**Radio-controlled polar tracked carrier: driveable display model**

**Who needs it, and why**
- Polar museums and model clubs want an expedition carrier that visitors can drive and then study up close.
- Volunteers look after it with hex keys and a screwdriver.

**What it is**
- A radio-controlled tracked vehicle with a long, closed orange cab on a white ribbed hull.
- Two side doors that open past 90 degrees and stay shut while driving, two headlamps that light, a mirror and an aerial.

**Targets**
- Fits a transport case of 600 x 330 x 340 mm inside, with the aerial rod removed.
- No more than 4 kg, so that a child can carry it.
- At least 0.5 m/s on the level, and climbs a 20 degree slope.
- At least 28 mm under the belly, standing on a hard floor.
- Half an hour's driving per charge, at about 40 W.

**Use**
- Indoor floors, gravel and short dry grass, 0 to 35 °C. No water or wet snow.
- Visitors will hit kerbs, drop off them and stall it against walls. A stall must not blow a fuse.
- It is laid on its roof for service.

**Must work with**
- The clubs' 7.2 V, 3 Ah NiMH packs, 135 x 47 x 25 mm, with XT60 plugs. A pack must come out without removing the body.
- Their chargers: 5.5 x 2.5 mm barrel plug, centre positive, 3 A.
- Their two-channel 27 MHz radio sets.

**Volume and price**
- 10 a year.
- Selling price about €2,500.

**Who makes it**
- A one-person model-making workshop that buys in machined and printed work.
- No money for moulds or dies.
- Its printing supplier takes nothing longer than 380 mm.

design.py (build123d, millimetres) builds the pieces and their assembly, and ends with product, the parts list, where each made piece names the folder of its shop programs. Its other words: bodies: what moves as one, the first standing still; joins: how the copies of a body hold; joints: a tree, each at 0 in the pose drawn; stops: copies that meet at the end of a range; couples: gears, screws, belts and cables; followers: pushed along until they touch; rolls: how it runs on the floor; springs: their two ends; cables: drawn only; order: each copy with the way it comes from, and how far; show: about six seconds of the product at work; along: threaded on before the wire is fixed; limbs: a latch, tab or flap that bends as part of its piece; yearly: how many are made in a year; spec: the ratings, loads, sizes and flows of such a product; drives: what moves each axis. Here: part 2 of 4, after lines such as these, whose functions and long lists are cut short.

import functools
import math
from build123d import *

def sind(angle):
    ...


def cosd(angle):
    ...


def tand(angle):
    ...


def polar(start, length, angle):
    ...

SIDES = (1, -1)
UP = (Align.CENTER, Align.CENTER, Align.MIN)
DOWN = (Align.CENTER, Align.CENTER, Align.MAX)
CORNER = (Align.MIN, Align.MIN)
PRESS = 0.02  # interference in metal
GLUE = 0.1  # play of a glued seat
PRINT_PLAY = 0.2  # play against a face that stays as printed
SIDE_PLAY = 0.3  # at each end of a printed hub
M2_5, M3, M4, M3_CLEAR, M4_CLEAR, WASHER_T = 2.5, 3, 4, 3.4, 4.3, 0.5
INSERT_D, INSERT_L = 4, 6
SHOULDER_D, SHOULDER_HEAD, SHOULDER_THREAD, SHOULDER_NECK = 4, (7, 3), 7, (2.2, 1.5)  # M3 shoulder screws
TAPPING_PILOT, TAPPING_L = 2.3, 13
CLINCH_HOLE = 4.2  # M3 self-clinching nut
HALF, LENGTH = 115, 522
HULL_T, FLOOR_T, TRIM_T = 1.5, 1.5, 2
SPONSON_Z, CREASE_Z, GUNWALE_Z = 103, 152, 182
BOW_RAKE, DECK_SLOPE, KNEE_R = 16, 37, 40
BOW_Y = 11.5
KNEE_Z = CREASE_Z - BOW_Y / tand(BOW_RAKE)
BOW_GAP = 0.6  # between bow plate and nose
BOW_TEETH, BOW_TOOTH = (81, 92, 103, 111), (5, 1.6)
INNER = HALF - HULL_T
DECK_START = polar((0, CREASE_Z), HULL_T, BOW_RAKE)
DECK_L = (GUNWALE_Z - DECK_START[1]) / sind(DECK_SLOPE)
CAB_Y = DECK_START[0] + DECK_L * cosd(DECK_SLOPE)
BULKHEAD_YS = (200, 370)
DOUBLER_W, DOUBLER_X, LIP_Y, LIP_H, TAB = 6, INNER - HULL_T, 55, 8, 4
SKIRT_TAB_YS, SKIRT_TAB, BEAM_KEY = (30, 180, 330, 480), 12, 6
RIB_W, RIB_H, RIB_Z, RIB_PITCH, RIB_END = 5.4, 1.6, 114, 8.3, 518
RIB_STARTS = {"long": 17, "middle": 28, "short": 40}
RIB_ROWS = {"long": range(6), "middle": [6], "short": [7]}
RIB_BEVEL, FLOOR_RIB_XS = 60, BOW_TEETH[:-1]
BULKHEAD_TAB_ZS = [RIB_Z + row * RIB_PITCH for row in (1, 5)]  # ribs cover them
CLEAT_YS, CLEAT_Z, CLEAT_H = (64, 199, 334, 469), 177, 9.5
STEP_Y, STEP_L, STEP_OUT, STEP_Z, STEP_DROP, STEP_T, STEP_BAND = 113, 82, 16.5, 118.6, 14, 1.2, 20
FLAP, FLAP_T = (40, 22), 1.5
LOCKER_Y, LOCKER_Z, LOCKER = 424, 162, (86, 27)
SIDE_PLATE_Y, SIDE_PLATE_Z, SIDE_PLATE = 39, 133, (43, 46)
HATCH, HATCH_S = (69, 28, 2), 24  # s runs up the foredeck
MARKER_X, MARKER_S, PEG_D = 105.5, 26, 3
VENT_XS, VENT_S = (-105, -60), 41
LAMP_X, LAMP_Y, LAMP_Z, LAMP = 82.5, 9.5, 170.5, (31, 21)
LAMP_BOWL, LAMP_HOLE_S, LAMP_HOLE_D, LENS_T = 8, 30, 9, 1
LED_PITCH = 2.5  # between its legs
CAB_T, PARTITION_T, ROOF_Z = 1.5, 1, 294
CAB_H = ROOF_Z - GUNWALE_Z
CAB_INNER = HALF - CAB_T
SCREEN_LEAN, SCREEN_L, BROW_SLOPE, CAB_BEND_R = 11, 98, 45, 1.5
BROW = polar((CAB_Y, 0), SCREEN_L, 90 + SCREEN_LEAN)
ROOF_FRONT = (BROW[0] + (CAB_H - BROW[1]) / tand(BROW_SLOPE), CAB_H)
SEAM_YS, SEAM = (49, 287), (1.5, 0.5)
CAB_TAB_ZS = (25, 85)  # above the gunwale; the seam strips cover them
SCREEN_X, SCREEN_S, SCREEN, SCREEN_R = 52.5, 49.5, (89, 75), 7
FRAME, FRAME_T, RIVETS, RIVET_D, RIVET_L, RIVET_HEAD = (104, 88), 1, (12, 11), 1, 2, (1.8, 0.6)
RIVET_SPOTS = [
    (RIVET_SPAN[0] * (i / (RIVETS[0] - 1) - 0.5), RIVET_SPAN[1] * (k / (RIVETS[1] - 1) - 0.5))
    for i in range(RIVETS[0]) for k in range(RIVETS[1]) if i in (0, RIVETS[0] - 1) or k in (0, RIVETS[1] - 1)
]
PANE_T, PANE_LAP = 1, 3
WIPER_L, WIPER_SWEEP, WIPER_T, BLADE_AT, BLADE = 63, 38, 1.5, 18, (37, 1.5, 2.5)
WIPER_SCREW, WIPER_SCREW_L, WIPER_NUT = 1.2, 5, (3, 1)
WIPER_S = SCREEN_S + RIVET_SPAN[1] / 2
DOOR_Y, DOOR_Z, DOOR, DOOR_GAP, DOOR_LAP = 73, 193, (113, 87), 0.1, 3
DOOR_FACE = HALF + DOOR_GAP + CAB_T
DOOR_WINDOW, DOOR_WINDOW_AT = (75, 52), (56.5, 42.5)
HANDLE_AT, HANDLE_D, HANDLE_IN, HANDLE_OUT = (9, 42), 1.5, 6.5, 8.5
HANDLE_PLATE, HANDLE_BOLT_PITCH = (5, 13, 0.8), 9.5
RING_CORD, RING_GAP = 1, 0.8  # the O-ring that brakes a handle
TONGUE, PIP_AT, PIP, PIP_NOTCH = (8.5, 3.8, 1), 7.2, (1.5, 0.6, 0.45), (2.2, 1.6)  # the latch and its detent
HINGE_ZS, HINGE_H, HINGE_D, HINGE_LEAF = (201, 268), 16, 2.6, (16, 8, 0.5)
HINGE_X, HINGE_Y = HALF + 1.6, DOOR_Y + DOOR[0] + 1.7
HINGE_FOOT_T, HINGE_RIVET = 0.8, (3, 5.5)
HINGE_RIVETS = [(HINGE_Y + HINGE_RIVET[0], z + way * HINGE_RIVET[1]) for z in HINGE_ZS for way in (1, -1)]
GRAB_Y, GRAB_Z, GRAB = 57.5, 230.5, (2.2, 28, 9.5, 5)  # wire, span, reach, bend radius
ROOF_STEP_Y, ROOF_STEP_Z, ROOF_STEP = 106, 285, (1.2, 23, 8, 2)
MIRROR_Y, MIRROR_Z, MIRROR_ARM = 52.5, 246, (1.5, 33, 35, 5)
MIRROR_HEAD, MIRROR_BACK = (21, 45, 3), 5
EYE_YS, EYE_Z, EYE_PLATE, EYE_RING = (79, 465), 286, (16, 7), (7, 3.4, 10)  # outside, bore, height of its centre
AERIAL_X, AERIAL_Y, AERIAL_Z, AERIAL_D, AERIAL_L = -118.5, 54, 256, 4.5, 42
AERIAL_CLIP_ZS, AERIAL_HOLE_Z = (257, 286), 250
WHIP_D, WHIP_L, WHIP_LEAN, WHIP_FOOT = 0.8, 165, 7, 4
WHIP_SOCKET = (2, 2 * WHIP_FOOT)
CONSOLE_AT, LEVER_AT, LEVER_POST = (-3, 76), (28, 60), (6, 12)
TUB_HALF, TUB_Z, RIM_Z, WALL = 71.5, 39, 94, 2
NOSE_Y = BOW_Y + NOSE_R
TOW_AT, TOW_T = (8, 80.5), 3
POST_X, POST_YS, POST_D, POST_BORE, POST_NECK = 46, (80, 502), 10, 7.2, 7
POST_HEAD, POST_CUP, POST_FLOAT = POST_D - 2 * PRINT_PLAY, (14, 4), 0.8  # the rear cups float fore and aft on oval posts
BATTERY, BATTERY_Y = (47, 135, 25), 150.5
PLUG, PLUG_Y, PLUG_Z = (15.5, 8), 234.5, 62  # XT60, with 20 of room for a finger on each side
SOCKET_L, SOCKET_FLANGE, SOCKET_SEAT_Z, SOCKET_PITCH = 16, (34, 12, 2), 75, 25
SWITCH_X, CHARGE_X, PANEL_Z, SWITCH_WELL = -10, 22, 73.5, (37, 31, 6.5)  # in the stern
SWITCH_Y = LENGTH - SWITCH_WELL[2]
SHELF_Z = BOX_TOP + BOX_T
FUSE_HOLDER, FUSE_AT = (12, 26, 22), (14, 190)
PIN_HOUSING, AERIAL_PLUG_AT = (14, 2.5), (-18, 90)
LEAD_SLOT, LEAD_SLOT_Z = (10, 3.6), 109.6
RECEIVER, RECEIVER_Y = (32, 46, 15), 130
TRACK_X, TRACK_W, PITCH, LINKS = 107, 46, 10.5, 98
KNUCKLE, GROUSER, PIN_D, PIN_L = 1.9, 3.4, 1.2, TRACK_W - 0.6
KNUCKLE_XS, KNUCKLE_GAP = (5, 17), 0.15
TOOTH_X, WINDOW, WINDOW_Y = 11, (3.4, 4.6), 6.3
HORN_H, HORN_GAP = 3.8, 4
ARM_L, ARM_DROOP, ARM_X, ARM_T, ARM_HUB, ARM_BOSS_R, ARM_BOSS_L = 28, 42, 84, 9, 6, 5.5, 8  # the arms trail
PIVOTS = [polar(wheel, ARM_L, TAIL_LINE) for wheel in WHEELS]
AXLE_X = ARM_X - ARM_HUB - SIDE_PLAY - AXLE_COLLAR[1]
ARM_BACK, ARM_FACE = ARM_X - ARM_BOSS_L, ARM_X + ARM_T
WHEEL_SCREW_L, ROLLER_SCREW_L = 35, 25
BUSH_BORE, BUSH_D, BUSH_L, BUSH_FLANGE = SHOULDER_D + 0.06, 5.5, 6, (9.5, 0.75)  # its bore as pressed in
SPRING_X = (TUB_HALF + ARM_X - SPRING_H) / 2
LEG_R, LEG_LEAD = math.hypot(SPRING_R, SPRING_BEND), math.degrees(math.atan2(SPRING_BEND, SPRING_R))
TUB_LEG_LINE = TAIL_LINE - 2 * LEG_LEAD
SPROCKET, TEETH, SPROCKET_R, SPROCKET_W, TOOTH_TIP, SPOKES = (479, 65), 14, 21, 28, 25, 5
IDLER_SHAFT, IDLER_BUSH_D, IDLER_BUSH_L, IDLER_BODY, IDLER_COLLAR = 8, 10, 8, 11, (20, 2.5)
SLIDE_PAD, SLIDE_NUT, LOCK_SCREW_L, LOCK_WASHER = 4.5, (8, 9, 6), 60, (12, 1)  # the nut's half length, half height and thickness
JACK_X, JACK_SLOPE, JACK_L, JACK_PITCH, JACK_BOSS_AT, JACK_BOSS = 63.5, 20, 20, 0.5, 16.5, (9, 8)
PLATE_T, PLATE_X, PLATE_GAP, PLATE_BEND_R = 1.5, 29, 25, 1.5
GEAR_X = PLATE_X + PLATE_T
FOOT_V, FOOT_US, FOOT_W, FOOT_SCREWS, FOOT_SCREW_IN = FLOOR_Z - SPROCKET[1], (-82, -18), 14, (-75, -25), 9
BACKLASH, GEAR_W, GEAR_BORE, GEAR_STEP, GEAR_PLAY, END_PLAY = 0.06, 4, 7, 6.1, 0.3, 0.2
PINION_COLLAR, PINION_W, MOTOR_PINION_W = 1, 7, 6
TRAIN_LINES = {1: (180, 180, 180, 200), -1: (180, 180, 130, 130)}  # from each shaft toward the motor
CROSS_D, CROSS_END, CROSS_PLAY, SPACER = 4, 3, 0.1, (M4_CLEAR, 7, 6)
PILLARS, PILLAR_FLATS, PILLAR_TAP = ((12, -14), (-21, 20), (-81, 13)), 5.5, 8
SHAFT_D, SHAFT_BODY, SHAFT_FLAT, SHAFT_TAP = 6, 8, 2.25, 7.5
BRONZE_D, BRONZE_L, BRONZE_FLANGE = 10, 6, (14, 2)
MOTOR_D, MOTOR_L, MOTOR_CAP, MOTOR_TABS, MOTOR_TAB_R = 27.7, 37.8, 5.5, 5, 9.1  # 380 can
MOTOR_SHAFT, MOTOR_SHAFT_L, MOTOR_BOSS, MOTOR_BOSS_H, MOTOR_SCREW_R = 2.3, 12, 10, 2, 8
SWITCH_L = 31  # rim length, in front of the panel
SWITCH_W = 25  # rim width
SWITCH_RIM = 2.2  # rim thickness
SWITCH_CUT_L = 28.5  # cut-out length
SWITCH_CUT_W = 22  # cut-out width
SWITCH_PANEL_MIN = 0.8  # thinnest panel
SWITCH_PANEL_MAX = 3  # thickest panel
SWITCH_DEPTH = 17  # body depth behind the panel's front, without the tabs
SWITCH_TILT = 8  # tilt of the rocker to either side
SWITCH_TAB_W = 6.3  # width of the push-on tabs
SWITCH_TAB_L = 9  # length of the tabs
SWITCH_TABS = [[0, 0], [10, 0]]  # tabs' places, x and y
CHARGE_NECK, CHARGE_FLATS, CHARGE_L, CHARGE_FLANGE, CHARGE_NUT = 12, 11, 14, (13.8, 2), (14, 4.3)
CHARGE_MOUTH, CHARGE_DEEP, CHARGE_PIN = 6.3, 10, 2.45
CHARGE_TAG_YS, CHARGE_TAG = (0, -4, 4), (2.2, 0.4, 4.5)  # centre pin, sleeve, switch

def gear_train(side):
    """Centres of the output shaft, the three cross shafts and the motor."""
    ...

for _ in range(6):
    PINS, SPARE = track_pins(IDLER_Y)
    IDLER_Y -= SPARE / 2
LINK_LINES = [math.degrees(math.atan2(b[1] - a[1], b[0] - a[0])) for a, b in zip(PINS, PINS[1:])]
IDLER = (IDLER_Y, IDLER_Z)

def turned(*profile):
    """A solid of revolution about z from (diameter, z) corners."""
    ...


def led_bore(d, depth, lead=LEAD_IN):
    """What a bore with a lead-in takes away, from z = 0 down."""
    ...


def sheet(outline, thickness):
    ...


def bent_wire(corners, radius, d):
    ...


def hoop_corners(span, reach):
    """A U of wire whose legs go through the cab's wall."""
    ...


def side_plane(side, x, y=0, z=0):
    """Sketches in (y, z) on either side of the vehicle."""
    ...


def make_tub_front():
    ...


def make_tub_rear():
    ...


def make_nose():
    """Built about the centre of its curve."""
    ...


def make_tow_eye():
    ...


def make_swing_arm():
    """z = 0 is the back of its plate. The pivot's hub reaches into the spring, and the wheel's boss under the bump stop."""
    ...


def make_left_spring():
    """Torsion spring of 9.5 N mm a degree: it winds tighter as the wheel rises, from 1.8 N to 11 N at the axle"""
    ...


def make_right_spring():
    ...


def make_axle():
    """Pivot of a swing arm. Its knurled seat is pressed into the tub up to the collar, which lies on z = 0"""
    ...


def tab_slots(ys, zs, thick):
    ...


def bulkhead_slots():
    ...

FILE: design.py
def make_hull_doubler():
    """A frame inside the hull side. Its edges are the rebates of floor, bow, deck and stern, and the cab is lapped over its lip"""
    high, stern = GUNWALE_Z - SPONSON_Z, LENGTH - HULL_T
    knee = (FLOOR_START, KNEE_Z - SPONSON_Z + HULL_T * tand(BOW_RAKE / 2))
    under_deck = polar((DECK_START[0], DECK_START[1] - SPONSON_Z), HULL_T, DECK_SLOPE - 90)
    crease = polar(under_deck, -HULL_T * tand(DECK_SLOPE - BOW_RAKE), DECK_SLOPE)
    with BuildSketch() as outline:
        Polygon(crease, knee, (FLOOR_START, FLOOR_T), (stern, FLOOR_T), (stern, high), (CAB_Y + HULL_T / sind(DECK_SLOPE), high), align=None)
        offset(amount=-DOUBLER_W, kind=Kind.INTERSECTION, mode=Mode.SUBTRACT)
        fillet(outline.vertices().sort_by_distance((*knee, 0))[0], KNEE_R + HULL_T)
        with Locations(*[(y - HULL_T / 2, FLOOR_T) for y in BULKHEAD_YS]):
            Rectangle(DOUBLER_W, high - FLOOR_T, align=(Align.CENTER, Align.MIN))
        with Locations((LIP_Y, high)):
            Rectangle(stern - LIP_Y, LIP_H, align=CORNER)
        add(bulkhead_slots(), mode=Mode.SUBTRACT)
    return sheet(outline.sketch, HULL_T)


def bow_notches():
    """What is cut out of the bow plate over the tracks, from its lower edge up."""
    high = SPONSON_Z - RIM_Z - BOW_GAP
    with BuildSketch() as notches:
        with Locations((TUB_HALF, -1)):
            Rectangle(HALF, high + 1, align=CORNER)
        with Locations(*[(x, high) for x in BOW_TEETH[:-1]]):
            Rectangle(*BOW_TOOTH, align=(Align.CENTER, Align.MAX), mode=Mode.SUBTRACT)
        with Locations((BOW_TEETH[-1], high)):
            Rectangle(2 * (INNER - BOW_TEETH[-1]) + 2, BOW_TOOTH[1], align=(Align.CENTER, Align.MAX), mode=Mode.SUBTRACT)
        mirror(about=Plane.YZ)
    return notches.sketch


def make_bow_plate():
    """Bent hot at the knee; the origin is the middle of its lower front edge."""
    knee, top = KNEE_Z - RIM_Z - BOW_GAP, (-BOW_Y, CREASE_Z - RIM_Z - BOW_GAP)
    inner_knee = (HULL_T, knee + HULL_T * tand(BOW_RAKE / 2))
    with BuildPart() as plate:
        with BuildSketch(Plane.YZ) as section:
            Polygon((0, 0), (HULL_T, 0), inner_knee, polar(top, HULL_T, BOW_RAKE), top, (0, knee), align=None)
            fillet(section.vertices().sort_by_distance((0, knee, 0))[0], KNEE_R)
            fillet(section.vertices().sort_by_distance((*inner_knee, 0))[0], KNEE_R + HULL_T)
        extrude(amount=INNER, both=True)
        extrude(Plane.XZ * bow_notches(), amount=2 * HULL_T, both=True, mode=Mode.SUBTRACT)
    return plate.part


def make_foredeck():
    with BuildSketch() as outline:
        Rectangle(2 * INNER, DECK_L, align=(Align.CENTER, Align.MIN))
        with Locations(*[(side * LAMP_X, LAMP_HOLE_S) for side in SIDES]):
            Circle(LAMP_HOLE_D / 2, mode=Mode.SUBTRACT)
        with Locations(*[(side * MARKER_X, MARKER_S) for side in SIDES], *[(x, VENT_S) for x in VENT_XS]):
            Circle(PEG_D / 2, mode=Mode.SUBTRACT)
    return sheet(outline.sketch, HULL_T)


def make_stern_plate():
    with BuildSketch() as outline:
        Rectangle(2 * TUB_HALF, GUNWALE_Z - RIM_Z, align=(Align.CENTER, Align.MIN))
        with Locations((0, SPONSON_Z - RIM_Z)):
            Rectangle(2 * INNER, GUNWALE_Z - SPONSON_Z, align=(Align.CENTER, Align.MIN))
    return sheet(outline.sketch, HULL_T)


FLOOR_START = BOW_Y + HULL_T
SKIRT_X = TUB_HALF - HULL_T
FLOOR_L, FLOOR_W = LENGTH - HULL_T - FLOOR_START, INNER - SKIRT_X


def make_overhang_floor():
    """Notches in its inner edge, which lies on y, take the skirt's tabs and the cross beams' keys."""
    with BuildSketch() as outline:
        Rectangle(FLOOR_W, FLOOR_L, align=CORNER)
        for ys, deep, long in ((SKIRT_TAB_YS, HULL_T, SKIRT_TAB), (POST_YS, BEAM_KEY + GLUE, BEAM_KEY)):
            with Locations(*[(0, y - FLOOR_START) for y in ys]):
                Rectangle(deep, long + GLUE, align=(Align.MIN, Align.CENTER), mode=Mode.SUBTRACT)
    return sheet(outline.sketch, FLOOR_T)


def make_skirt():
    with BuildSketch() as outline:
        Rectangle(FLOOR_L, SPONSON_Z - RIM_Z, align=CORNER)
        with Locations(*[(y - FLOOR_START, SPONSON_Z - RIM_Z) for y in SKIRT_TAB_YS]):
            Rectangle(SKIRT_TAB, FLOOR_T, align=(Align.CENTER, Align.MIN))
    return sheet(outline.sketch, HULL_T)


BULKHEAD_Z = (SPONSON_Z + FLOOR_T + GUNWALE_Z) / 2


def make_bulkhead():
    """Its tabs pass through the doublers and the hull sides"""
    high = GUNWALE_Z - SPONSON_Z - FLOOR_T
    with BuildSketch() as outline:
        Rectangle(2 * DOUBLER_X, high)
        with Locations(*[(0, z - BULKHEAD_Z) for z in BULKHEAD_TAB_ZS]):
            Rectangle(2 * HALF, TAB)
        RectangleRounded(2 * DOUBLER_X - 22, high - 22, 15, mode=Mode.SUBTRACT)
    return sheet(outline.sketch, HULL_T)


def make_cross_beam():
    """Keyed into the overhang floors. Its cups find the tub's posts, and two body screws go into inserts in them"""
    rise, (cup, deep) = SPONSON_Z + FLOOR_T - RIM_Z, POST_CUP
    with BuildPart() as beam:
        with Locations((0, 0, rise)):
            Box(2 * INNER - 30, POST_D + 2, 1.6, align=UP)
            Box(2 * INNER - 30, 1.6, 9, align=UP)
            with GridLocations(2 * SKIRT_X + BEAM_KEY, 0, 2, 1):
                Box(BEAM_KEY, BEAM_KEY, FLOOR_T, align=DOWN)
        with GridLocations(2 * POST_X, 0, 2, 1):
            add(turned((0, 0), (POST_D, 0), (POST_D, 1 - deep), (POST_D + 2, -deep), (cup, -deep), (cup, 1), (POST_D, 3), (POST_D, rise + 1), (0, rise + 1)))
            Cylinder(INSERT_D / 2, INSERT_L + 1, align=UP, mode=Mode.SUBTRACT)
        with BuildSketch(Plane.XZ):  # lamp and aerial leads are tied in these slots
            with Locations(*[(side * LAMP_X, LEAD_SLOT_Z - RIM_Z) for side in SIDES]):
                SlotOverall(*LEAD_SLOT)
        extrude(amount=1, both=True, mode=Mode.SUBTRACT)
    return beam.part


def rib_section():
    with BuildSketch() as section:
        Rectangle(RIB_H, RIB_W, align=(Align.MIN, Align.CENTER))
        fillet(section.vertices().group_by(Axis.X)[-1], RIB_H - 0.1)
    return section.sketch


def rib(kind):
    """Its front end is bevelled."""
    half = (RIB_END - RIB_STARTS[kind]) / 2
    with BuildPart() as strip:
        extrude(rib_section(), amount=half, both=True)
        split(bisect_by=Plane((0, 0, -half), z_dir=(-sind(RIB_BEVEL), 0, cosd(RIB_BEVEL))), keep=Keep.TOP)
    return strip.part


def make_long_rib():
    return rib("long")


def make_middle_rib():
    return rib("middle")


def make_short_rib():
    return rib("short")


def make_cleat():
    with BuildSketch() as outline:
        Polygon((-7.5, 0), (7.5, 0), (4, CLEAT_H), (-4, CLEAT_H), align=None)
        fillet(outline.vertices().group_by(Axis.Y)[-1], 2.5)
    return sheet(outline.sketch, TRIM_T)


def make_hull_hook():
    with BuildPart() as hook:
        with BuildSketch(Plane.YZ) as section:
            Rectangle(14, 3.2, align=(Align.CENTER, Align.MIN))
            fillet(section.vertices().group_by(Axis.Y)[-1], 1)
            Rectangle(3.5, 1.2, align=(Align.CENTER, Align.MIN), mode=Mode.SUBTRACT)
        extrude(amount=1.5, both=True)
    return hook.part


def make_step():
    """A wedge with a sunk band below, hollow toward the hull and notched over the lowest rib."""
    with BuildPart() as step:
        with BuildSketch(Plane.YZ):
            Polygon((0, 0), (0, STEP_OUT), (-0.8, STEP_OUT), (-STEP_DROP, 0.8), (-STEP_DROP, 0), align=None)
            with Locations((RIB_Z - STEP_Z, 0)):
                Rectangle(RIB_W + 0.4, RIB_H + 0.1, align=(Align.CENTER, Align.MIN), mode=Mode.SUBTRACT)
        extrude(amount=STEP_L / 2, both=True)
        with BuildSketch(Plane.YZ):
            Polygon((-STEP_T, STEP_OUT), (-STEP_T, STEP_OUT - 1.4), (0.3 - STEP_DROP, 0), (-STEP_DROP, 0), (-STEP_DROP, STEP_OUT), align=None)
        extrude(amount=STEP_BAND / 2, both=True, mode=Mode.SUBTRACT)
        with BuildSketch(Plane.YZ):
            Polygon((-STEP_T, 0), (-STEP_T, STEP_OUT - 3.5), (2 - STEP_DROP, 0), align=None)
        extrude(amount=STEP_L / 2 - STEP_T, both=True, mode=Mode.SUBTRACT)
    return step.part


def make_mud_flap():
    with BuildSketch() as outline:
        Rectangle(*FLAP, align=(Align.CENTER, Align.MAX))
        fillet(outline.vertices().group_by(Axis.Y)[0], 3)
    return sheet(outline.sketch, FLAP_T)


def make_locker_plate():
    with BuildPart() as plate:
        Box(*LOCKER, 1.5, align=UP)
        with Locations((0, -0.5, 0)):
            with GridLocations(LOCKER[0] - 22, 0, 2, 1):  # straps
                Box(4, LOCKER[1] + 1, 2.7, align=UP)
    return plate.part


def make_side_plate():
    wide, high = SIDE_PLATE
    with BuildPart() as plate:
        Box(wide, high, 2.2, align=UP)
        with Locations((wide / 2, 14), (wide / 2, -14)):  # hinge lugs on its front edge
            Box(5, 6, 2.2, align=UP)
        with Locations((3.5 - wide / 2, 15.5, 2.2), (3.5 - wide / 2, -15.5, 2.2)):  # bolt heads
            Cylinder(1.7, 1.2, align=UP)
    return plate.part


def make_hull_stud():
    with BuildPart() as stud:
        Cylinder(2.2, 3, align=UP)
        with Locations((0, 0, 4.2)):
            Sphere(3.2)
    return stud.part


def make_hatch():
    with BuildPart() as hatch:
        with BuildSketch():
            RectangleRounded(*HATCH[:2], 3.5)
        extrude(amount=HATCH[2])
        fillet(hatch.edges().group_by(Axis.Z)[-1], 1.2)
    return hatch.part


def make_marker_dome():
    with BuildPart() as marker:
        add(turned((0, -HULL_T), (PEG_D - GLUE, -HULL_T), (PEG_D - GLUE, 0), (10, 0), (10, 0.8), (6, 1.6), (6, 4.2), (0, 4.2)))
        fillet(marker.edges().group_by(Axis.Z)[-1], 2.4)
    return marker.part


def make_vent():
    with BuildPart() as vent:
        add(turned((0, -HULL_T), (PEG_D - GLUE, -HULL_T), (PEG_D - GLUE, 0), (7, 0), (7, 1), (4.5, 1.6), (4.5, 3), (8.5, 3), (8.5, 5.6), (0, 5.6)))
        fillet(vent.edges().group_by(Axis.Z)[-1], 2)
    return vent.part


def lamp_outline(inset):
    """Flat above and below, with round cheeks."""
    with BuildSketch() as outline:
        Circle(LAMP[0] / 2 - inset)
        Rectangle(2 * LAMP[0], LAMP[1] - 2 * inset, mode=Mode.INTERSECT)
        fillet(outline.vertices(), max(5.5 - inset, 1))
    return outline.sketch


def hood_outline(inset):
    """Round at the top, and square where it stands on the deck."""
    with BuildSketch() as outline:
        Rectangle(LAMP[0] - 2 * inset, LAMP[1] - 2 * inset)
        fillet(outline.vertices().group_by(Axis.Y)[-1], 7.5 - inset)
    return outline.sketch


def make_lamp_hood():
    """z points forward from its face; the foredeck cuts it off behind."""
    deck = Plane((0, DECK_START[1] - LAMP_Z, LAMP_Y - DECK_START[0]), z_dir=(0, cosd(DECK_SLOPE), sind(DECK_SLOPE)))
    with BuildPart() as hood:
        loft([hood_outline(-1.3).moved(Pos(0, 0.2)), hood_outline(1.5).moved(Pos(0, -0.5, -32))])
        split(bisect_by=deck, keep=Keep.TOP)
        loft([lamp_outline(1.5), lamp_outline(5).moved(Pos(0, 0, -20))], mode=Mode.SUBTRACT)
    return hood.part


def make_lamp_bezel():
    """Rim and reflector bowl, with the seat of a 5 mm LED."""
    with BuildPart() as bezel:
        extrude(lamp_outline(0), amount=2, dir=(0, 0, 1))
        fillet(bezel.edges().group_by(Axis.Z)[-1], 1)
        loft([lamp_outline(1.6), lamp_outline(5.5).moved(Pos(0, 0, -LAMP_BOWL))])
        extrude(lamp_outline(2.2), amount=2, dir=(0, 0, 1), mode=Mode.SUBTRACT)
        loft([lamp_outline(3.2), lamp_outline(6.5).moved(Pos(0, 0, 1.5 - LAMP_BOWL))], mode=Mode.SUBTRACT)
        Cylinder(2.5 + GLUE / 2, LAMP_BOWL, align=DOWN, mode=Mode.SUBTRACT)
    return bezel.part


def make_lamp_lens():
    return sheet(lamp_outline(2.3), LENS_T)


# Cab


def screen_holes():
    """A windscreen with its rivets and the wiper's screw."""
    with BuildSketch() as holes:
        RectangleRounded(*SCREEN, SCREEN_R)
        with Locations(*RIVET_SPOTS):
            Circle((RIVET_D + GLUE) / 2)
        with Locations((0, WIPER_S - SCREEN_S)):
            Circle(WIPER_SCREW / 2 + 0.1)
    return holes.sketch


def cab_front_holes():
    """From the middle of the lower edge."""
    with BuildSketch() as holes:
        with Locations(*[(side * SCREEN_X, SCREEN_S) for side in SIDES]):
            add(screen_holes())
    return holes.sketch


def make_cab_front():
    """Windscreen wall, brow and the first strip of roof, bent hot from one sheet."""
    line = [(CAB_Y, 0), BROW, ROOF_FRONT, (SEAM_YS[0], CAB_H)]
    with BuildPart() as front:
        with BuildSketch(Plane.YZ):
            with BuildLine():
                FilletPolyline(*line, radius=CAB_BEND_R + CAB_T)
                offset(amount=CAB_T, side=Side.RIGHT)
            make_face()
        extrude(amount=CAB_INNER, both=True)
        wall = Plane((0, CAB_Y, 0), x_dir=(1, 0, 0), z_dir=(0, -cosd(SCREEN_LEAN), -sind(SCREEN_LEAN)))
        extrude(wall * cab_front_holes(), amount=2 * CAB_T, both=True, mode=Mode.SUBTRACT)
    return front.part


def cab_outline(drop=0):
    """The cab's side view, carried on below the gunwale by drop."""
    with BuildSketch() as outline:
        Polygon((CAB_Y + drop * tand(SCREEN_LEAN), -drop), (LENGTH, -drop), (LENGTH, CAB_H), ROOF_FRONT, BROW, align=None)
    return outline.sketch


def cab_side(holes):
    with BuildSketch() as outline:
        add(cab_outline())
        fillet([outline.vertices().sort_by_distance((*corner, 0))[0] for corner in (BROW, ROOF_FRONT)], CAB_BEND_R + CAB_T)
        with Locations((DOOR_Y + DOOR[0] / 2, DOOR_Z + DOOR[1] / 2 - GUNWALE_Z)):
            RectangleRounded(DOOR[0] - 2 * DOOR_LAP, DOOR[1] - 2 * DOOR_LAP, 2, mode=Mode.SUBTRACT)
        with Locations((DOOR_Y + DOOR_LAP, DOOR_Z + HANDLE_AT[1] - GUNWALE_Z)):  # the latch clicks into this notch
            Rectangle(*PIP_NOTCH, align=(Align.MAX, Align.CENTER), mode=Mode.SUBTRACT)
        add(tab_slots(SEAM_YS[1:], CAB_TAB_ZS, PARTITION_T), mode=Mode.SUBTRACT)
        grab = [(GRAB_Y, GRAB_Z + way * GRAB[1] / 2, GRAB[0] + GLUE) for way in (1, -1)]
        step = [(ROOF_STEP_Y + way * ROOF_STEP[1] / 2, ROOF_STEP_Z, ROOF_STEP[0] + GLUE) for way in (1, -1)]
        for y, z, d in grab + step + [(*at, RIVET_D + GLUE) for at in HINGE_RIVETS] + holes:
            with Locations((y, z - GUNWALE_Z)):
                Circle(d / 2, mode=Mode.SUBTRACT)
    return sheet(outline.sketch, CAB_T)


def make_cab_doubler():
    """A frame inside the cab side. Its edges are the rebates of front, roof and back; it ends above the hull's lip"""
    drop = 2 * DOUBLER_W
    with BuildSketch() as outline:
        offset(cab_outline(drop), amount=-CAB_T, kind=Kind.INTERSECTION)
        fillet([outline.vertices().sort_by_distance((*corner, 0))[0] for corner in (BROW, ROOF_FRONT)], CAB_BEND_R)
        offset(cab_outline(drop), amount=-CAB_T - DOUBLER_W, kind=Kind.INTERSECTION, mode=Mode.SUBTRACT)
        for y, thick in zip(SEAM_YS, (CAB_T, PARTITION_T)):
            with Locations((y, 0)):
                Rectangle(DOUBLER_W, CAB_H - CAB_T, align=(Align.CENTER, Align.MIN))
            add(tab_slots([y], CAB_TAB_ZS, thick), mode=Mode.SUBTRACT)
        Rectangle(LENGTH, drop, align=(Align.MIN, Align.MAX), mode=Mode.SUBTRACT)
        with Locations((LIP_Y - 1, 0)):
            Rectangle(LENGTH, LIP_H + 2 * GLUE, align=CORNER, mode=Mode.SUBTRACT)
    return sheet(outline.sketch, CAB_T)


MIRROR_FOOT_ZS = [MIRROR_Z + way * MIRROR_ARM[1] / 2 for way in (1, -1)]


def make_left_cab_side():
    return cab_side([(MIRROR_Y, z, MIRROR_ARM[0] + GLUE) for z in MIRROR_FOOT_ZS])


def make_right_cab_side():
    return cab_side([(AERIAL_Y, AERIAL_HOLE_Z, 2.5)])


def make_roof():
    with BuildSketch() as outline:
        Rectangle(2 * CAB_INNER, LENGTH - SEAM_YS[0], align=(Align.CENTER, Align.MIN))
    return sheet(outline.sketch, CAB_T)


def make_cab_back():
    with BuildSketch() as outline:
        Rectangle(2 * CAB_INNER, CAB_H - CAB_T, align=(Align.CENTER, Align.MIN))
    return sheet(outline.sketch, CAB_T)


def cab_frame(tab_x, window):
    """Stiffens the cab under a seam. It stands between the doublers, and its tabs reach out to tab_x"""
    with BuildSketch() as outline:
        Rectangle(2 * DOUBLER_X, CAB_H - CAB_T, align=(Align.CENTER, Align.MIN))
        with Locations(*[(0, z) for z in CAB_TAB_ZS]):
            Rectangle(2 * tab_x, TAB)
        if window:
            RectangleRounded(2 * (DOUBLER_X - DOUBLER_W), 2 * (CAB_H - 9), 5, mode=Mode.SUBTRACT)
    return outline.sketch


def make_cab_hoop():
    return sheet(cab_frame(CAB_INNER, True), CAB_T)


def make_cab_partition():
    return sheet(cab_frame(HALF, False), PARTITION_T)


def make_seam_strip():
    with BuildPart() as strip:
        Box(SEAM[0], CAB_H, SEAM[1], align=UP)
    return strip.part


def make_screen_frame():
    with BuildSketch() as outline:
        RectangleRounded(*FRAME, 1)
        add(screen_holes(), mode=Mode.SUBTRACT)
    return sheet(outline.sketch, FRAME_T)


def make_windscreen():
    with BuildSketch() as outline:
        RectangleRounded(SCREEN[0] + 2 * PANE_LAP, SCREEN[1] + 2 * PANE_LAP, SCREEN_R)
        with Locations((0, WIPER_S - SCREEN_S)):  # room for the wiper's nut
            Circle(2.4, mode=Mode.SUBTRACT)
    return sheet(outline.sketch, PANE_T)


def make_wiper_arm():
    with BuildSketch() as outline:
        Circle(2.2)
        Rectangle(WIPER_L, 2.6, align=(Align.MIN, Align.CENTER))
        Circle(WIPER_SCREW / 2 + 0.1, mode=Mode.SUBTRACT)
    return sheet(outline.sketch, WIPER_T)


def make_wiper_blade():
    with BuildPart() as blade:
        Box(*BLADE)
    return blade.part


def make_door():
    with BuildSketch() as outline:
        Rectangle(*DOOR, align=CORNER)
        with Locations(DOOR_WINDOW_AT):
            Rectangle(*DOOR_WINDOW, mode=Mode.SUBTRACT)
        with Locations(HANDLE_AT):
            Circle(HANDLE_D / 2 + 0.1, mode=Mode.SUBTRACT)
    return sheet(outline.sketch, CAB_T)


def make_door_pane():
    with BuildSketch() as outline:
        Rectangle(DOOR_WINDOW[0] + 2 * PANE_LAP, DOOR_WINDOW[1] + 2 * PANE_LAP)
    return sheet(outline.sketch, PANE_T)


HANDLE_CORNERS = [(0, 0, -HANDLE_IN), (0, 0, HANDLE_OUT), (0, -13.5, HANDLE_OUT + 3)]
HANDLE_BEND = 3


def make_door_handle():
    return bent_wire(HANDLE_CORNERS, HANDLE_BEND, HANDLE_D)

def make_handle_plate():
    wide, high, thick = HANDLE_PLATE
    with BuildPart() as plate:
        with BuildSketch():
            RectangleRounded(wide, high, 1.5)
            Circle(HANDLE_D / 2 + 0.1, mode=Mode.SUBTRACT)
        extrude(amount=thick)
        with GridLocations(0, HANDLE_BOLT_PITCH, 1, 2):  # bolt heads
            Cylinder(0.9, thick + 0.6, align=UP)
    return plate.part


def make_handle_rose():
    return turned((HANDLE_D + GLUE, 0), (4.5, 0), (4.5, 0.8), (3, 1.8), (HANDLE_D + GLUE, 1.8))


def make_latch():
    """While the handle hangs down, its springy tongue lies behind the jamb with a pip in the notch; 3 N on the handle lift it out. Its hub squeezes the O-ring"""
    (long, wide, thick), (foot, tip, high) = TONGUE, PIP
    half, face, front, back = wide / 2, CAB_T, RING_GAP - DOOR_GAP, HANDLE_IN - CAB_T - DOOR_GAP
    with BuildPart() as latch:
        with BuildSketch(Plane.YZ):  # its edges lead in
            Polygon((0.7 - half, face), (half - 0.7, face), (half, face + 0.3), (half, face + thick), (-half, face + thick), (-half, face + 0.3), align=None)
        extrude(amount=long)
        with Locations((PIP_AT, 0, face)):
            Cone(tip / 2, foot / 2, high, align=DOWN)
        with Locations((0, 0, front)):
            Cylinder(half + 0.1, back - front, align=UP)
        Cylinder((HANDLE_D + GLUE) / 2, back, align=UP, mode=Mode.SUBTRACT)
    return latch.part


def make_hinge_base():
    """Fixed half of a model hinge: the pin lies along y, the door toward +x, and z points out of the wall."""
    stand, leaf = HINGE_X - HALF, HINGE_LEAF[1] + 0.2
    with BuildPart() as base:
        Cylinder(HINGE_D / 2, HINGE_H, rotation=(90, 0, 0))
        with Locations((0.8, 0, -stand)):
            Box(5.5, HINGE_H, HINGE_FOOT_T, align=(Align.MAX, Align.CENTER, Align.MIN))
        with Locations(*[(-HINGE_RIVET[0], way * HINGE_RIVET[1]) for way in (1, -1)]):
            Cylinder((RIVET_D + GLUE) / 2, stand, align=DOWN, mode=Mode.SUBTRACT)
        Cylinder(HINGE_D / 2 + 0.1, leaf, rotation=(90, 0, 0), mode=Mode.SUBTRACT)
        Cylinder(0.5, leaf, rotation=(90, 0, 0))
    return base.part


def make_hinge_leaf():
    length, width, thick = HINGE_LEAF
    with BuildPart() as leaf:
        with BuildSketch(Plane.XY.offset(DOOR_FACE - HINGE_X)) as outline:
            Polygon((0, -width / 2), (length / 2, -width / 2), (length, -width / 4), (length, width / 4), (length / 2, width / 2), (0, width / 2), align=None)
            fillet(outline.vertices().group_by(Axis.X)[-1], 1.5)
        extrude(amount=thick)
        Cylinder(HINGE_D / 2, width, rotation=(90, 0, 0))
        Cylinder(0.53, width, rotation=(90, 0, 0), mode=Mode.SUBTRACT)
    return leaf.part


def make_grab_handle():
    return bent_wire(hoop_corners(*GRAB[1:3]), GRAB[3], GRAB[0])


def make_roof_step():
    return bent_wire(hoop_corners(*ROOF_STEP[1:3]), ROOF_STEP[3], ROOF_STEP[0])


def make_mirror_arm():
    return bent_wire(hoop_corners(*MIRROR_ARM[1:3]), MIRROR_ARM[3], MIRROR_ARM[0])


def make_mirror_foot():
    with BuildPart() as foot:
        with Locations((0, -1.5, 0)):
            Box(3.6, 10, 1.2, align=UP)
        Cylinder(1.7, 4, align=UP)
        Cylinder((MIRROR_ARM[0] + GLUE) / 2, 4, align=UP, mode=Mode.SUBTRACT)
    return foot.part


def make_mirror_head():
    """The arm lies along y in the slot of its lug; the glass faces +z."""
    with BuildPart() as head:
        with BuildSketch(Plane.XY.offset(MIRROR_BACK)):
            RectangleRounded(*MIRROR_HEAD[:2], 3)
        extrude(amount=MIRROR_HEAD[2])
        with BuildSketch(Plane.XY.offset(2)) as crown:  # its back is hipped
            RectangleRounded(8, 18, 1.5)
        loft([crown.sketch, head.faces().sort_by(Axis.Z)[0]])
        with BuildSketch(Plane.XY.offset(MIRROR_BACK + MIRROR_HEAD[2])):
            RectangleRounded(MIRROR_HEAD[0] - 2, MIRROR_HEAD[1] - 2, 2)
        extrude(amount=-PANE_T, mode=Mode.SUBTRACT)
        with Locations((0, 0, -1)):
            Box(4.2, 12, MIRROR_BACK + 1, align=UP)
        with BuildSketch(Plane.XZ):
            with Locations((0, -1)):
                SlotCenterToCenter(2, MIRROR_ARM[0] + GLUE, rotation=90)
        extrude(amount=6, both=True, mode=Mode.SUBTRACT)
    return head.part


def make_mirror_glass():
    with BuildSketch() as outline:
        RectangleRounded(MIRROR_HEAD[0] - 2.4, MIRROR_HEAD[1] - 2.4, 2)
    return sheet(outline.sketch, PANE_T)


def make_lifting_eye():
    outside_d, bore, rise = EYE_RING
    with BuildSketch() as outline:
        Rectangle(*EYE_PLATE, align=(Align.CENTER, Align.MIN))
        Rectangle(outside_d - 1, rise, align=(Align.CENTER, Align.MIN))
        with Locations((0, rise)):
            Circle(outside_d / 2)
            Circle(bore / 2, mode=Mode.SUBTRACT)
    return sheet(outline.sketch, CAB_T)


def make_corner_lug():
    with BuildPart() as lug:
        Box(12, 8, 1, align=UP)
        with Locations((4.5, 0, 0)):
            Box(3, 14, 1.6, align=UP)
            with Locations((0, 0, 1.6)):
                Cylinder(1.5, 14, rotation=(90, 0, 0))
    return lug.part


def make_aerial_base():
    """It guides the whip down into its socket; the whip pulls out, so that the model can lie on its roof."""
    with BuildPart() as base:
        add(turned((0, 0), (AERIAL_D, 0), (AERIAL_D, AERIAL_L - 6), (3, AERIAL_L - 5.2), (3, AERIAL_L - 2), (0, AERIAL_L - 2)))
        with Locations((0, 0, AERIAL_L - 2.2)):
            Sphere(2.2)
        with Locations((0, 0, AERIAL_L)):
            add(led_bore(WHIP_D + PRINT_PLAY, AERIAL_L), mode=Mode.SUBTRACT)
        Cylinder((WHIP_SOCKET[0] + GLUE) / 2, WHIP_SOCKET[1], align=UP, mode=Mode.SUBTRACT)
    return base.part


def make_aerial_clip():
    with BuildPart() as clip:
        with BuildSketch():
            Circle(3.4)
            Rectangle(-AERIAL_X - HALF, 6.8, align=(Align.MIN, Align.CENTER))
            Circle((AERIAL_D + GLUE) / 2, mode=Mode.SUBTRACT)
        extrude(amount=6)
    return clip.part


WHIP_CORNERS = [(0, 0, WHIP_FOOT), (0, 0, AERIAL_L + 4), (0, *polar((0, AERIAL_L + 4), WHIP_L, 90 - WHIP_LEAN))]
WHIP_BEND = 30


def make_whip():
    return bent_wire(WHIP_CORNERS, WHIP_BEND, WHIP_D)


def make_whip_tip():
    """Guards the eyes against the end of the wire, which lies at z = 0"""
    with BuildPart() as tip:
        with Locations((0, 0, -0.5)):
            Sphere(2.5)
        Cylinder((WHIP_D + GLUE) / 2, 4, align=DOWN, mode=Mode.SUBTRACT)
    return tip.part


def make_roof_console():
    with BuildPart() as console:
        Box(30, 16, 4, align=UP)
        Box(13, 16, 15, align=UP)
        fillet(console.edges().group_by(Axis.Z)[-1], 3)
    return console.part


def make_lever_post():
    with BuildPart() as post:
        Cylinder(LEVER_POST[0] / 2, LEVER_POST[1], align=UP)
    return post.part


def make_hatch_lever():
    with BuildSketch() as outline:
        Circle(LEVER_POST[0] / 2 + 0.5)
        Rectangle(12, 4, align=(Align.MIN, Align.CENTER))
        with Locations((19, 0)):
            SlotOverall(17, 10)
            SlotOverall(13, 6, mode=Mode.SUBTRACT)
    return sheet(outline.sketch, TRIM_T)


# Bought parts


def screw(d, length, head, high, socket):
    """A round-headed screw; z = 0 is the face that bears on the work."""
    with BuildPart() as part:
        add(turned((0, -length), (d - 0.7, -length), (d, 0.35 - length), (d, 0), (head, 0), (head, high * 0.35), (head * 0.55, high), (0, high)))
        with BuildSketch(Plane.XY.offset(high)):
            RegularPolygon(socket / 2, 6, major_radius=False)
        extrude(amount=-high * 0.6, mode=Mode.SUBTRACT)
    return part.part


def make_short_screw():
    return screw(M3, 6, 5.7, 1.65, 2)


def make_body_screw():
    return screw(M3, 12, 5.7, 1.65, 2)


def cap_screw(d, length, head, socket):
    with BuildPart() as part:
        add(turned((0, -length), (d - 0.7, -length), (d, 0.35 - length), (d, 0), (head, 0), (head, 0.9 * d), (head - 0.2 * d, d), (0, d)))
        with BuildSketch(Plane.XY.offset(d)):
            RegularPolygon(socket / 2, 6, major_radius=False)
        extrude(amount=-0.55 * d, mode=Mode.SUBTRACT)
    return part.part


def make_lock_screw():
    return cap_screw(M4, LOCK_SCREW_L, 7, 3)


def make_jack_screw():
    return cap_screw(M3, JACK_L, 5.5, 2.5)


def shoulder_screw(length):
    """z = 0 is the end of its shoulder."""
    (head, high), (neck, neck_l) = SHOULDER_HEAD, SHOULDER_NECK
    with BuildPart() as part:
        add(turned(
            (0, -SHOULDER_THREAD), (M3 - 0.6, -SHOULDER_THREAD), (M3, 0.3 - SHOULDER_THREAD), (M3, -neck_l), (neck, -neck_l), (neck, 0), (SHOULDER_D - 0.2, 0), (SHOULDER_D, 0.1),
            (SHOULDER_D, length), (head, length), (head, length + high - 0.3), (head - 0.6, length + high), (0, length + high),
        ))
        with BuildSketch(Plane.XY.offset(length + high)):
            RegularPolygon(1, 6, major_radius=False)
        extrude(amount=-high / 2, mode=Mode.SUBTRACT)
    return part.part


def make_wheel_screw():
    return shoulder_screw(WHEEL_SCREW_L)


def make_roller_screw():
    return shoulder_screw(ROLLER_SCREW_L)


def make_axle_screw():
    with BuildPart() as part:
        add(screw(M3, 6, 5.2, 1.65, 2))
        Cylinder(6.9 / 2, 0.6, align=UP)  # its flange
    return part.part


def make_motor_screw():
    return screw(M2_5, 4, 4.7, 1.3, 1.5)


def make_housing_screw():
    return screw(2.9, TAPPING_L, 5.5, 2.4, 2)


def washer(bore, d, thick):
    return turned((bore, 0), (d, 0), (d, thick), (bore, thick))


def make_m3_washer():
    return washer(3.2, 7, WASHER_T)


def make_lock_washer():
    return washer(M4_CLEAR, *LOCK_WASHER)


def make_spacer():
    return washer(*SPACER)


def make_pillar():
    with BuildPart() as pillar:
        Cylinder(0.59 * PILLAR_FLATS, PLATE_GAP, align=UP)
        chamfer(pillar.edges().filter_by(GeomType.CIRCLE), 0.08 * PILLAR_FLATS)  # turned ends, which cut the hexagon's corners
        with BuildSketch():
            RegularPolygon(PILLAR_FLATS / 2, 6, major_radius=False, rotation=30)
        extrude(amount=PLATE_GAP, mode=Mode.INTERSECT)
        with Locations((0, 0, 0), (0, 0, PLATE_GAP - PILLAR_TAP)):
            Cylinder(M3 / 2, PILLAR_TAP, align=UP, mode=Mode.SUBTRACT)
    return pillar.part


def make_wheel_bush():
    flange, thick = BUSH_FLANGE
    end = thick - BUSH_L
    return turned((BUSH_BORE, end), (BUSH_D - 0.6, end), (BUSH_D, end + 0.5), (BUSH_D, 0), (flange, 0), (flange, thick), (BUSH_BORE, thick))


def make_idler_bush():
    with BuildPart() as bush:
        Cylinder(IDLER_BUSH_D / 2, IDLER_BUSH_L, align=UP)
        chamfer(bush.edges().filter_by(GeomType.CIRCLE), 0.6, 0.6 * tand(20), reference=bush.faces().filter_by(GeomType.CYLINDER)[0])
        Cylinder(IDLER_SHAFT / 2, IDLER_BUSH_L, align=UP, mode=Mode.SUBTRACT)
        chamfer(bush.edges().filter_by(GeomType.CIRCLE).filter_by(lambda edge: abs(edge.radius - IDLER_SHAFT / 2) < 0.01), 0.2)
        with Locations((0, -IDLER_BUSH_D / 2, 0)):
            Box(0.18, IDLER_BUSH_D, IDLER_BUSH_L, align=UP, mode=Mode.SUBTRACT)  # the joint
    return bush.part


def make_insert():
    return turned((M3, 0), (M3, -INSERT_L), (INSERT_D, -INSERT_L), (INSERT_D, 0))


def make_clinch_nut():
    return turned((M3, -0.9), (CLINCH_HOLE, -0.9), (CLINCH_HOLE, 0), (6.3, 0), (6.3, 1.5), (M3, 1.5))


def make_wiper_screw():
    with BuildPart() as part:
        Cylinder(WIPER_SCREW / 2, WIPER_SCREW_L, align=DOWN)
        Cylinder(1.15, 0.8, align=UP)
        with Locations((0, 0, 0.4)):
            Box(0.3, 3, 1, align=UP, mode=Mode.SUBTRACT)
    return part.part


def make_wiper_nut():
    with BuildSketch() as outline:
        RegularPolygon(WIPER_NUT[0] / 2, 6, major_radius=False)
        Circle(WIPER_SCREW / 2, mode=Mode.SUBTRACT)
    return sheet(outline.sketch, WIPER_NUT[1])


def make_handle_ring():
    with BuildPart() as ring:
        Torus((HANDLE_D + RING_CORD) / 2, RING_CORD / 2)
    return ring.part


def make_rivet():
    head, high = RIVET_HEAD
    with BuildPart() as rivet:
        with BuildSketch(Plane.XZ):
            with BuildLine():
                Polyline((0, high), (0, -RIVET_L), (RIVET_D / 2, -RIVET_L), (RIVET_D / 2, 0), (head / 2, 0))
                TangentArc((0, high), (head / 2, 0), tangent=(1, 0))
            make_face()
        revolve(axis=Axis.Z)
    return rivet.part


def make_bronze_bush():
    flange, thick = BRONZE_FLANGE
    return turned((SHAFT_D, thick - BRONZE_L), (BRONZE_D - 0.6, thick - BRONZE_L), (BRONZE_D, thick - BRONZE_L + 0.3), (BRONZE_D, 0), (flange, 0), (flange, thick), (SHAFT_D, thick))


def make_motor():
    with BuildPart() as motor:
        Cylinder(MOTOR_D / 2, MOTOR_L - MOTOR_CAP, align=DOWN)
        fillet(motor.edges().group_by(Axis.Z)[-1], 0.9)
        Cylinder(MOTOR_D / 2 - 0.5, MOTOR_L, align=DOWN)
        Cylinder(MOTOR_BOSS / 2, MOTOR_BOSS_H, align=UP)
        Cylinder(MOTOR_SHAFT / 2 + 0.02, 2 * MOTOR_BOSS_H + 2, mode=Mode.SUBTRACT)
        with Locations((0, 0, -MOTOR_L)):
            Cylinder(MOTOR_BOSS / 2, MOTOR_TABS / 2, align=DOWN)
            with GridLocations(2 * MOTOR_TAB_R, 0, 2, 1):
                Box(0.4, 2.8, MOTOR_TABS, align=DOWN)
        with GridLocations(2 * MOTOR_SCREW_R, 0, 2, 1):
            Cylinder(1.25, 6, mode=Mode.SUBTRACT)
        with Locations((0, MOTOR_D / 2, -8), (0, -MOTOR_D / 2, -8)):  # cooling windows
            Box(9.7, 4, 8, mode=Mode.SUBTRACT)
    return motor.part


def make_motor_shaft():
    start = -MOTOR_BOSS_H - 0.9
    return turned((0, start), (MOTOR_SHAFT, start), (MOTOR_SHAFT, MOTOR_SHAFT_L - 0.2), (MOTOR_SHAFT - 0.4, MOTOR_SHAFT_L), (0, MOTOR_SHAFT_L))


def make_suppressor():
    """A disc capacitor whose leads reach both tabs of a motor."""
    with BuildPart() as capacitor:
        Cylinder(2.2, 2.2)
        fillet(capacitor.edges().filter_by(GeomType.CIRCLE), 0.8)
        Cylinder(0.25, 2 * MOTOR_TAB_R - 0.4, rotation=(0, 90, 0))
    return capacitor.part


def make_fuse_holder():
    with BuildPart() as holder:
        Box(*FUSE_HOLDER[:2], 9, align=UP)
        Box(FUSE_HOLDER[0] - 2, FUSE_HOLDER[1] - 8, FUSE_HOLDER[2], align=UP)  # the cap over the fuse
        fillet(holder.edges().group_by(Axis.Z)[-1], 2)
    return holder.part


def make_aerial_socket():
    length, width = PIN_HOUSING
    with BuildPart() as socket:
        Box(width, width, length, align=UP)
        Cylinder(0.3, 7, align=UP, mode=Mode.SUBTRACT)
    return socket.part


def make_aerial_plug():
    length, width = PIN_HOUSING
    with BuildPart() as plug:
        Box(width, width, length, align=DOWN)
        Cylinder(0.3 + PRESS, 6, align=UP)
    return plug.part


def make_switch_housing():
    with BuildPart() as housing:
        with Locations((0, 0, SWITCH_RIM / 2)):
            Box(SWITCH_L, SWITCH_W, SWITCH_RIM)
        fillet(housing.edges().filter_by(Axis.Z), 1)
        chamfer(housing.faces().sort_by(Axis.Z)[-1].edges(), 0.5)
        with Locations((0, 0, -SWITCH_DEPTH / 2)):
            Box(SWITCH_CUT_L - 0.3, SWITCH_CUT_W - 0.3, SWITCH_DEPTH)
        with BuildSketch(Plane.XZ):  # snap wedges at both ends; their slopes take every panel thickness
            end = SWITCH_CUT_L / 2 - 0.2
            Polygon((end, -SWITCH_PANEL_MIN), (end + 0.75, -SWITCH_PANEL_MAX - 0.4), (end, -SWITCH_DEPTH * 0.65), align=None)
            mirror(about=Plane.YZ)
        extrude(amount=SWITCH_CUT_W * 0.22, both=True)
        with Locations((0, 0, -2.5 - SWITCH_L / 10)):  # well for the rocker
            Box(SWITCH_CUT_L - 2.3, SWITCH_CUT_W - 1.7, SWITCH_L, align=(Align.CENTER, Align.CENTER, Align.MIN), mode=Mode.SUBTRACT)
        with Locations(Location((0, 0, SWITCH_RIM / 2), (90, 0, 0))):
            Cylinder(0.65, SWITCH_CUT_W - 0.8, mode=Mode.SUBTRACT)  # the rocker's pivots snap in here
        with Locations(*[(x, y, -SWITCH_DEPTH - SWITCH_TAB_L / 2) for x, y in SWITCH_TABS]):
            Box(0.8, SWITCH_TAB_W, SWITCH_TAB_L)
        with Locations(*[Location((x, y, -SWITCH_DEPTH - SWITCH_TAB_L * 0.6), (0, 90, 0)) for x, y in SWITCH_TABS]):
            Cylinder(SWITCH_TAB_W / 7, 2, mode=Mode.SUBTRACT)
    return housing.part


def make_switch_rocker():
    r, slope = SWITCH_CUT_L / 2 - 1.3, math.tan(math.radians(SWITCH_TILT))
    top = SWITCH_RIM / 2 + 0.3  # height of the V's bottom above the pivot
    with BuildPart() as level:
        with BuildSketch(Plane.XZ):
            Circle(r)
            Polygon((0, top), (r, top + r * slope), (r, -2), (-r, -2), (-r, top + r * slope), align=None, mode=Mode.INTERSECT)
        extrude(amount=SWITCH_CUT_W / 2 - 1, both=True)
        with Locations(Location((0, 0, 0), (90, 0, 0))):
            Cylinder(0.6, SWITCH_CUT_W - 0.9)
        with BuildSketch(Plane(Location((0.55 * r, 0, top + 0.55 * r * slope), (0, -SWITCH_TILT, 0)))):
            Rectangle(r * 0.4, 0.6)  # I: on
        extrude(amount=-0.2, mode=Mode.SUBTRACT)
        with BuildSketch(Plane(Location((-0.55 * r, 0, top + 0.55 * r * slope), (0, SWITCH_TILT, 0)))):
            Circle(r * 0.2)  # O: off
            Circle(r * 0.2 - 0.5, mode=Mode.SUBTRACT)
        extrude(amount=-0.2, mode=Mode.SUBTRACT)
    with BuildPart() as rocker:
        with Locations(Location((0, 0, SWITCH_RIM / 2), (0, -SWITCH_TILT, 0))):
            add(level.part)
    return rocker.part


def track_link():
    """With its pin at y = 0; the next link's pin lies at y = PITCH, and the wheels run on +z."""
    inner, outer = KNUCKLE_XS
    clear, window_start = KNUCKLE + 0.3, WINDOW_Y - WINDOW[1] / 2
    with BuildPart() as link:
        with BuildSketch(Plane.YZ):
            Polygon((0, -KNUCKLE), (clear, -KNUCKLE), (clear + 0.2, -GROUSER), (window_start - 0.3, -GROUSER), (window_start, 0), (PITCH, 0), (PITCH, KNUCKLE), (0, KNUCKLE), align=None)
            with Locations((0, 0), (PITCH, 0)):
                Circle(KNUCKLE)
        extrude(amount=TRACK_W / 2, both=True)
        with BuildSketch():
            with GridLocations(inner + outer, 0, 2, 1):  # room for the neighbours' knuckles
                Rectangle(outer - inner + 2 * KNUCKLE_GAP, 2 * clear)
            with Locations((0, PITCH)):
                Rectangle(2 * (inner + KNUCKLE_GAP), 2 * clear)
                with GridLocations(TRACK_W, 0, 2, 1):
                    Rectangle(TRACK_W - 2 * (outer - KNUCKLE_GAP), 2 * clear)
            with Locations((TOOTH_X, WINDOW_Y), (-TOOTH_X, WINDOW_Y)):
                Rectangle(*WINDOW)
        extrude(amount=GROUSER, both=True, mode=Mode.SUBTRACT)
        with BuildSketch(Plane.XY.offset(KNUCKLE)):
            with Locations((0, PITCH / 2)):
                Rectangle(2.8, 4.8)
        extrude(amount=HORN_H, taper=11)
        Cylinder(PIN_D / 2, TRACK_W, rotation=(0, 90, 0), mode=Mode.SUBTRACT)
        Cylinder(PIN_D / 2, PIN_L, rotation=(0, 90, 0))
    return link.part


def make_track():
    """Bought pinned together, and closed on the vehicle with its last pin."""
    link = track_link()
    with BuildPart() as track:
        with Locations(*[Location((0, *pin), (line, 0, 0)) for pin, line in zip(PINS, LINK_LINES)]):
            add(link)
    return track.part


def make_battery():
    with BuildPart() as pack:
        Box(*BATTERY, align=UP)
        fillet(pack.edges().filter_by(Axis.Y), 10)
    return pack.part


def make_battery_socket():
    long, wide, thick = SOCKET_FLANGE
    with BuildPart() as socket:
        Box(*PLUG, SOCKET_L, align=UP)
        Box(PLUG[0] - 2, PLUG[1] - 2, 7, align=UP, mode=Mode.SUBTRACT)
        with BuildSketch(Plane.XY.offset(SOCKET_SEAT_Z - PLUG_Z)):
            SlotOverall(long, wide)
            with GridLocations(SOCKET_PITCH, 0, 2, 1):
                Circle(1.6, mode=Mode.SUBTRACT)
        extrude(amount=thick)
    return socket.part


def make_charging_socket():
    flange, high = CHARGE_FLANGE
    with BuildPart() as body:
        Cylinder(CHARGE_NECK / 2, CHARGE_L, align=DOWN)
        Box(CHARGE_NECK, CHARGE_FLATS, 2 * CHARGE_L, mode=Mode.INTERSECT)  # two flats keep it from turning
        Cylinder(flange / 2, high, align=UP)
        chamfer(body.edges().group_by(Axis.Z)[-1], 0.5)
        with Locations((0, 0, high)):
            Hole(CHARGE_MOUTH / 2, CHARGE_DEEP)
    return body.part


def make_charging_contacts():
    with BuildPart() as metal:
        with Locations((0, 0, CHARGE_FLANGE[1] - CHARGE_DEEP)):
            Cylinder(CHARGE_PIN / 2, CHARGE_DEEP - 1, align=UP)
        fillet(metal.edges().group_by(Axis.Z)[-1], 0.7)
        with Locations(*[(0, y, -CHARGE_L) for y in CHARGE_TAG_YS]):
            Box(*CHARGE_TAG, align=DOWN)
    return metal.part


def make_charging_nut():
    with BuildPart() as nut:
        with BuildSketch(Plane.XY.offset(-WALL)):
            RegularPolygon(CHARGE_NUT[0] / 2, 6, major_radius=False, rotation=30)
            Circle(CHARGE_NECK / 2 + 0.02, mode=Mode.SUBTRACT)
        extrude(amount=-CHARGE_NUT[1])
    return nut.part


def make_whip_socket():
    """Its sprung fingers grip the whip's foot; the lead is soldered to its lower end."""
    d, long = WHIP_SOCKET
    with BuildPart() as socket:
        Cylinder(d / 2, long, align=UP)
        with Locations((0, 0, long)):
            add(led_bore(WHIP_D - PRESS / 2, long - WHIP_FOOT, 0.3), mode=Mode.SUBTRACT)
            Box(0.2, d, long - WHIP_FOOT, align=DOWN, mode=Mode.SUBTRACT)
    return socket.part


def make_battery_plug():
    with BuildPart() as plug:
        Box(*PLUG, 8, align=DOWN)
        Box(PLUG[0] - 2, PLUG[1] - 2 + 2 * PRESS, 7, align=UP)
    return plug.part


def make_receiver():
    with BuildPart() as receiver:
        Box(*RECEIVER, align=UP)
        fillet(receiver.edges().filter_by(Axis.Z), 2)
        with Locations((0, RECEIVER[1] / 2 - 5, RECEIVER[2])):  # servo sockets
            Box(20, 8, 4, align=DOWN, mode=Mode.SUBTRACT)
    return receiver.part


def make_led():
    with BuildPart() as led:
        Cylinder(2.5, 8.6, align=UP)
        fillet(led.edges().group_by(Axis.Z)[-1], 2.4)
        Cylinder(2.9, 1, align=UP)
        with GridLocations(LED_PITCH, 0, 2, 1):
            Box(0.5, 0.5, 4, align=DOWN)
    return led.part


# Places


def across(side, x, at, turn=0, way=1):
    """z outboard (inboard with way -1) at the point (y, z); x turned from aft toward up."""
    return Plane((side * x, *at), x_dir=(0, cosd(turn), sind(turn)), z_dir=(side * way, 0, 0)).location


def outside(side, x, at):
    """z outboard and y up."""
    return across(side, x, at, 0 if side > 0 else 180)


def flank(side, x, thick, at=(0, 0)):
    """For a sheet drawn in (y, z), with its inboard face at x."""
    return side_plane(side, x + thick * (side < 0), *at).location


def upright(y, z, x=0):
    """For a sheet drawn in (x, z), with its rear face at y."""
    return Plane((x, y, z), x_dir=(1, 0, 0), z_dir=(0, -1, 0)).location


def from_below(x, y, z):
    return Location((x, y, z), (180, 0, 0))


def in_stern(x, y=LENGTH):
    """z aft, at the height of the switch and the charging socket."""
    return Plane((x, y, PANEL_Z), x_dir=(1, 0, 0), z_dir=(0, 1, 0)).location


def on_jack(side, run):
    """z along the jack screw, aft and up from the idler's axis."""
    return Plane((side * JACK_X, *polar(IDLER, run, JACK_SLOPE)), x_dir=(1, 0, 0), z_dir=JACK_OUT).location


def on_deck(x, s, lift=0):
    return Location((0, *DECK_START), (DECK_SLOPE, 0, 0)) * Pos(x, s, lift)


def on_screen(x, s, lift=0):
    return Location((0, CAB_Y, GUNWALE_Z), (90 + SCREEN_LEAN, 0, 0)) * Pos(x, s, lift)


def in_gearbox(side, x, at, turn=0, way=1):
    return across(side, x, (SPROCKET[0] + at[0], SPROCKET[1] + at[1]), turn, way)


def on_door(side, x, at, turn=0, way=1):
    return across(side, x, (DOOR_Y + at[0], DOOR_Z + at[1]), turn, way)


def cluster_x(shaft):
    """Where the pinion's teeth start on cross shaft 1 (next to the output), 2 or 3."""
    return GEAR_X + GEAR_PLAY + (3 - shaft) * GEAR_STEP + PINION_COLLAR + GEAR_W


def gear_place(side, shaft, x, gear):
    """A wheel with a gap toward the pinion that drives it."""
    return in_gearbox(side, x, gear_train(side)[shaft], TRAIN_LINES[side][shaft] + 180 / gear[1])


def pinion_place(side, shaft, x):
    return in_gearbox(side, x, gear_train(side)[shaft], TRAIN_LINES[side][shaft - 1] + 180)


def spacer_xs(shaft):
    slots = [slot for slot in range(4) if slot not in (3 - shaft, 4 - shaft)]
    return [GEAR_X + GEAR_PLAY + (GEAR_STEP - SPACER[2]) / 2 + slot * GEAR_STEP for slot in slots]


def spring_place(side, pivot):
    return across(side, SPRING_X, pivot, TUB_LEG_LINE + LEG_LEAD)


def both(items):
    return [(side, item) for side in SIDES for item in items]


CROSS = (1, 2, 3)
JACK_OUT = (0, cosd(JACK_SLOPE), sind(JACK_SLOPE))
POSTS = [(side * POST_X, y) for y in POST_YS for side in SIDES]
FEET = [(side * (PLATE_X - FOOT_SCREW_IN), SPROCKET[0] + u) for side, u in both(FOOT_SCREWS)]
SWITCH_PLACE = in_stern(SWITCH_X, SWITCH_Y)
PLUG_PLACE = Location((0, PLUG_Y, PLUG_Z), (0, 0, 90))
FLOOR_RIB_Y = FLOOR_START + (RIB_END - RIB_STARTS["long"]) / 2
AERIAL_PLUG_Z = SHELF_Z + PIN_HOUSING[1] / 2
AERIAL_PLUG_PLACE = across(1, AERIAL_PLUG_AT[0], (AERIAL_PLUG_AT[1], AERIAL_PLUG_Z))
WIPER_PLACES = [on_screen(side * SCREEN_X, WIPER_S, FRAME_T) * Rot(0, 0, side * WIPER_SWEEP - 90) for side in SIDES]
MIRROR_PLACE = Plane((HALF + MIRROR_ARM[2], MIRROR_Y, MIRROR_Z + 1), x_dir=(-1, 0, 0), z_dir=(0, 1, 0)).location


def rib_places(kind):
    middle = (RIB_STARTS[kind] + RIB_END) / 2
    return [Plane((side * HALF, middle, RIB_Z + row * RIB_PITCH), x_dir=(side, 0, 0), z_dir=(0, 1, 0)).location for side, row in both(RIB_ROWS[kind])]


def copies(piece, places):
    return [place * piece for place in places]


if __name__ == "__main__":
    assembly = Compound(
        children=[
            Location() * make_tub_front(),  # Tub front-1
            Location() * make_tub_rear(),  # Tub rear-1
            Pos(0, NOSE_Y, RIM_Z) * make_nose(),  # Nose-1
            *copies(make_tow_eye(), [flank(side, TUB_HALF, TOW_T, TOW_AT) for side in SIDES]),  # Tow eye
            *copies(make_swing_arm(), [across(side, ARM_X, at, -ARM_DROOP) for side, at in both(PIVOTS)]),  # Swing arm
            *copies(make_left_spring(), [spring_place(1, at) for at in PIVOTS]),  # Left spring
            *copies(make_right_spring(), [spring_place(-1, at) for at in PIVOTS]),  # Right spring
            *copies(make_axle(), [across(side, AXLE_X, at) for side, at in both(PIVOTS)]),  # Axle
            *copies(make_axle_screw(), [across(side, ARM_FACE + SIDE_PLAY, at) for side, at in both(PIVOTS)]),  # Axle screw
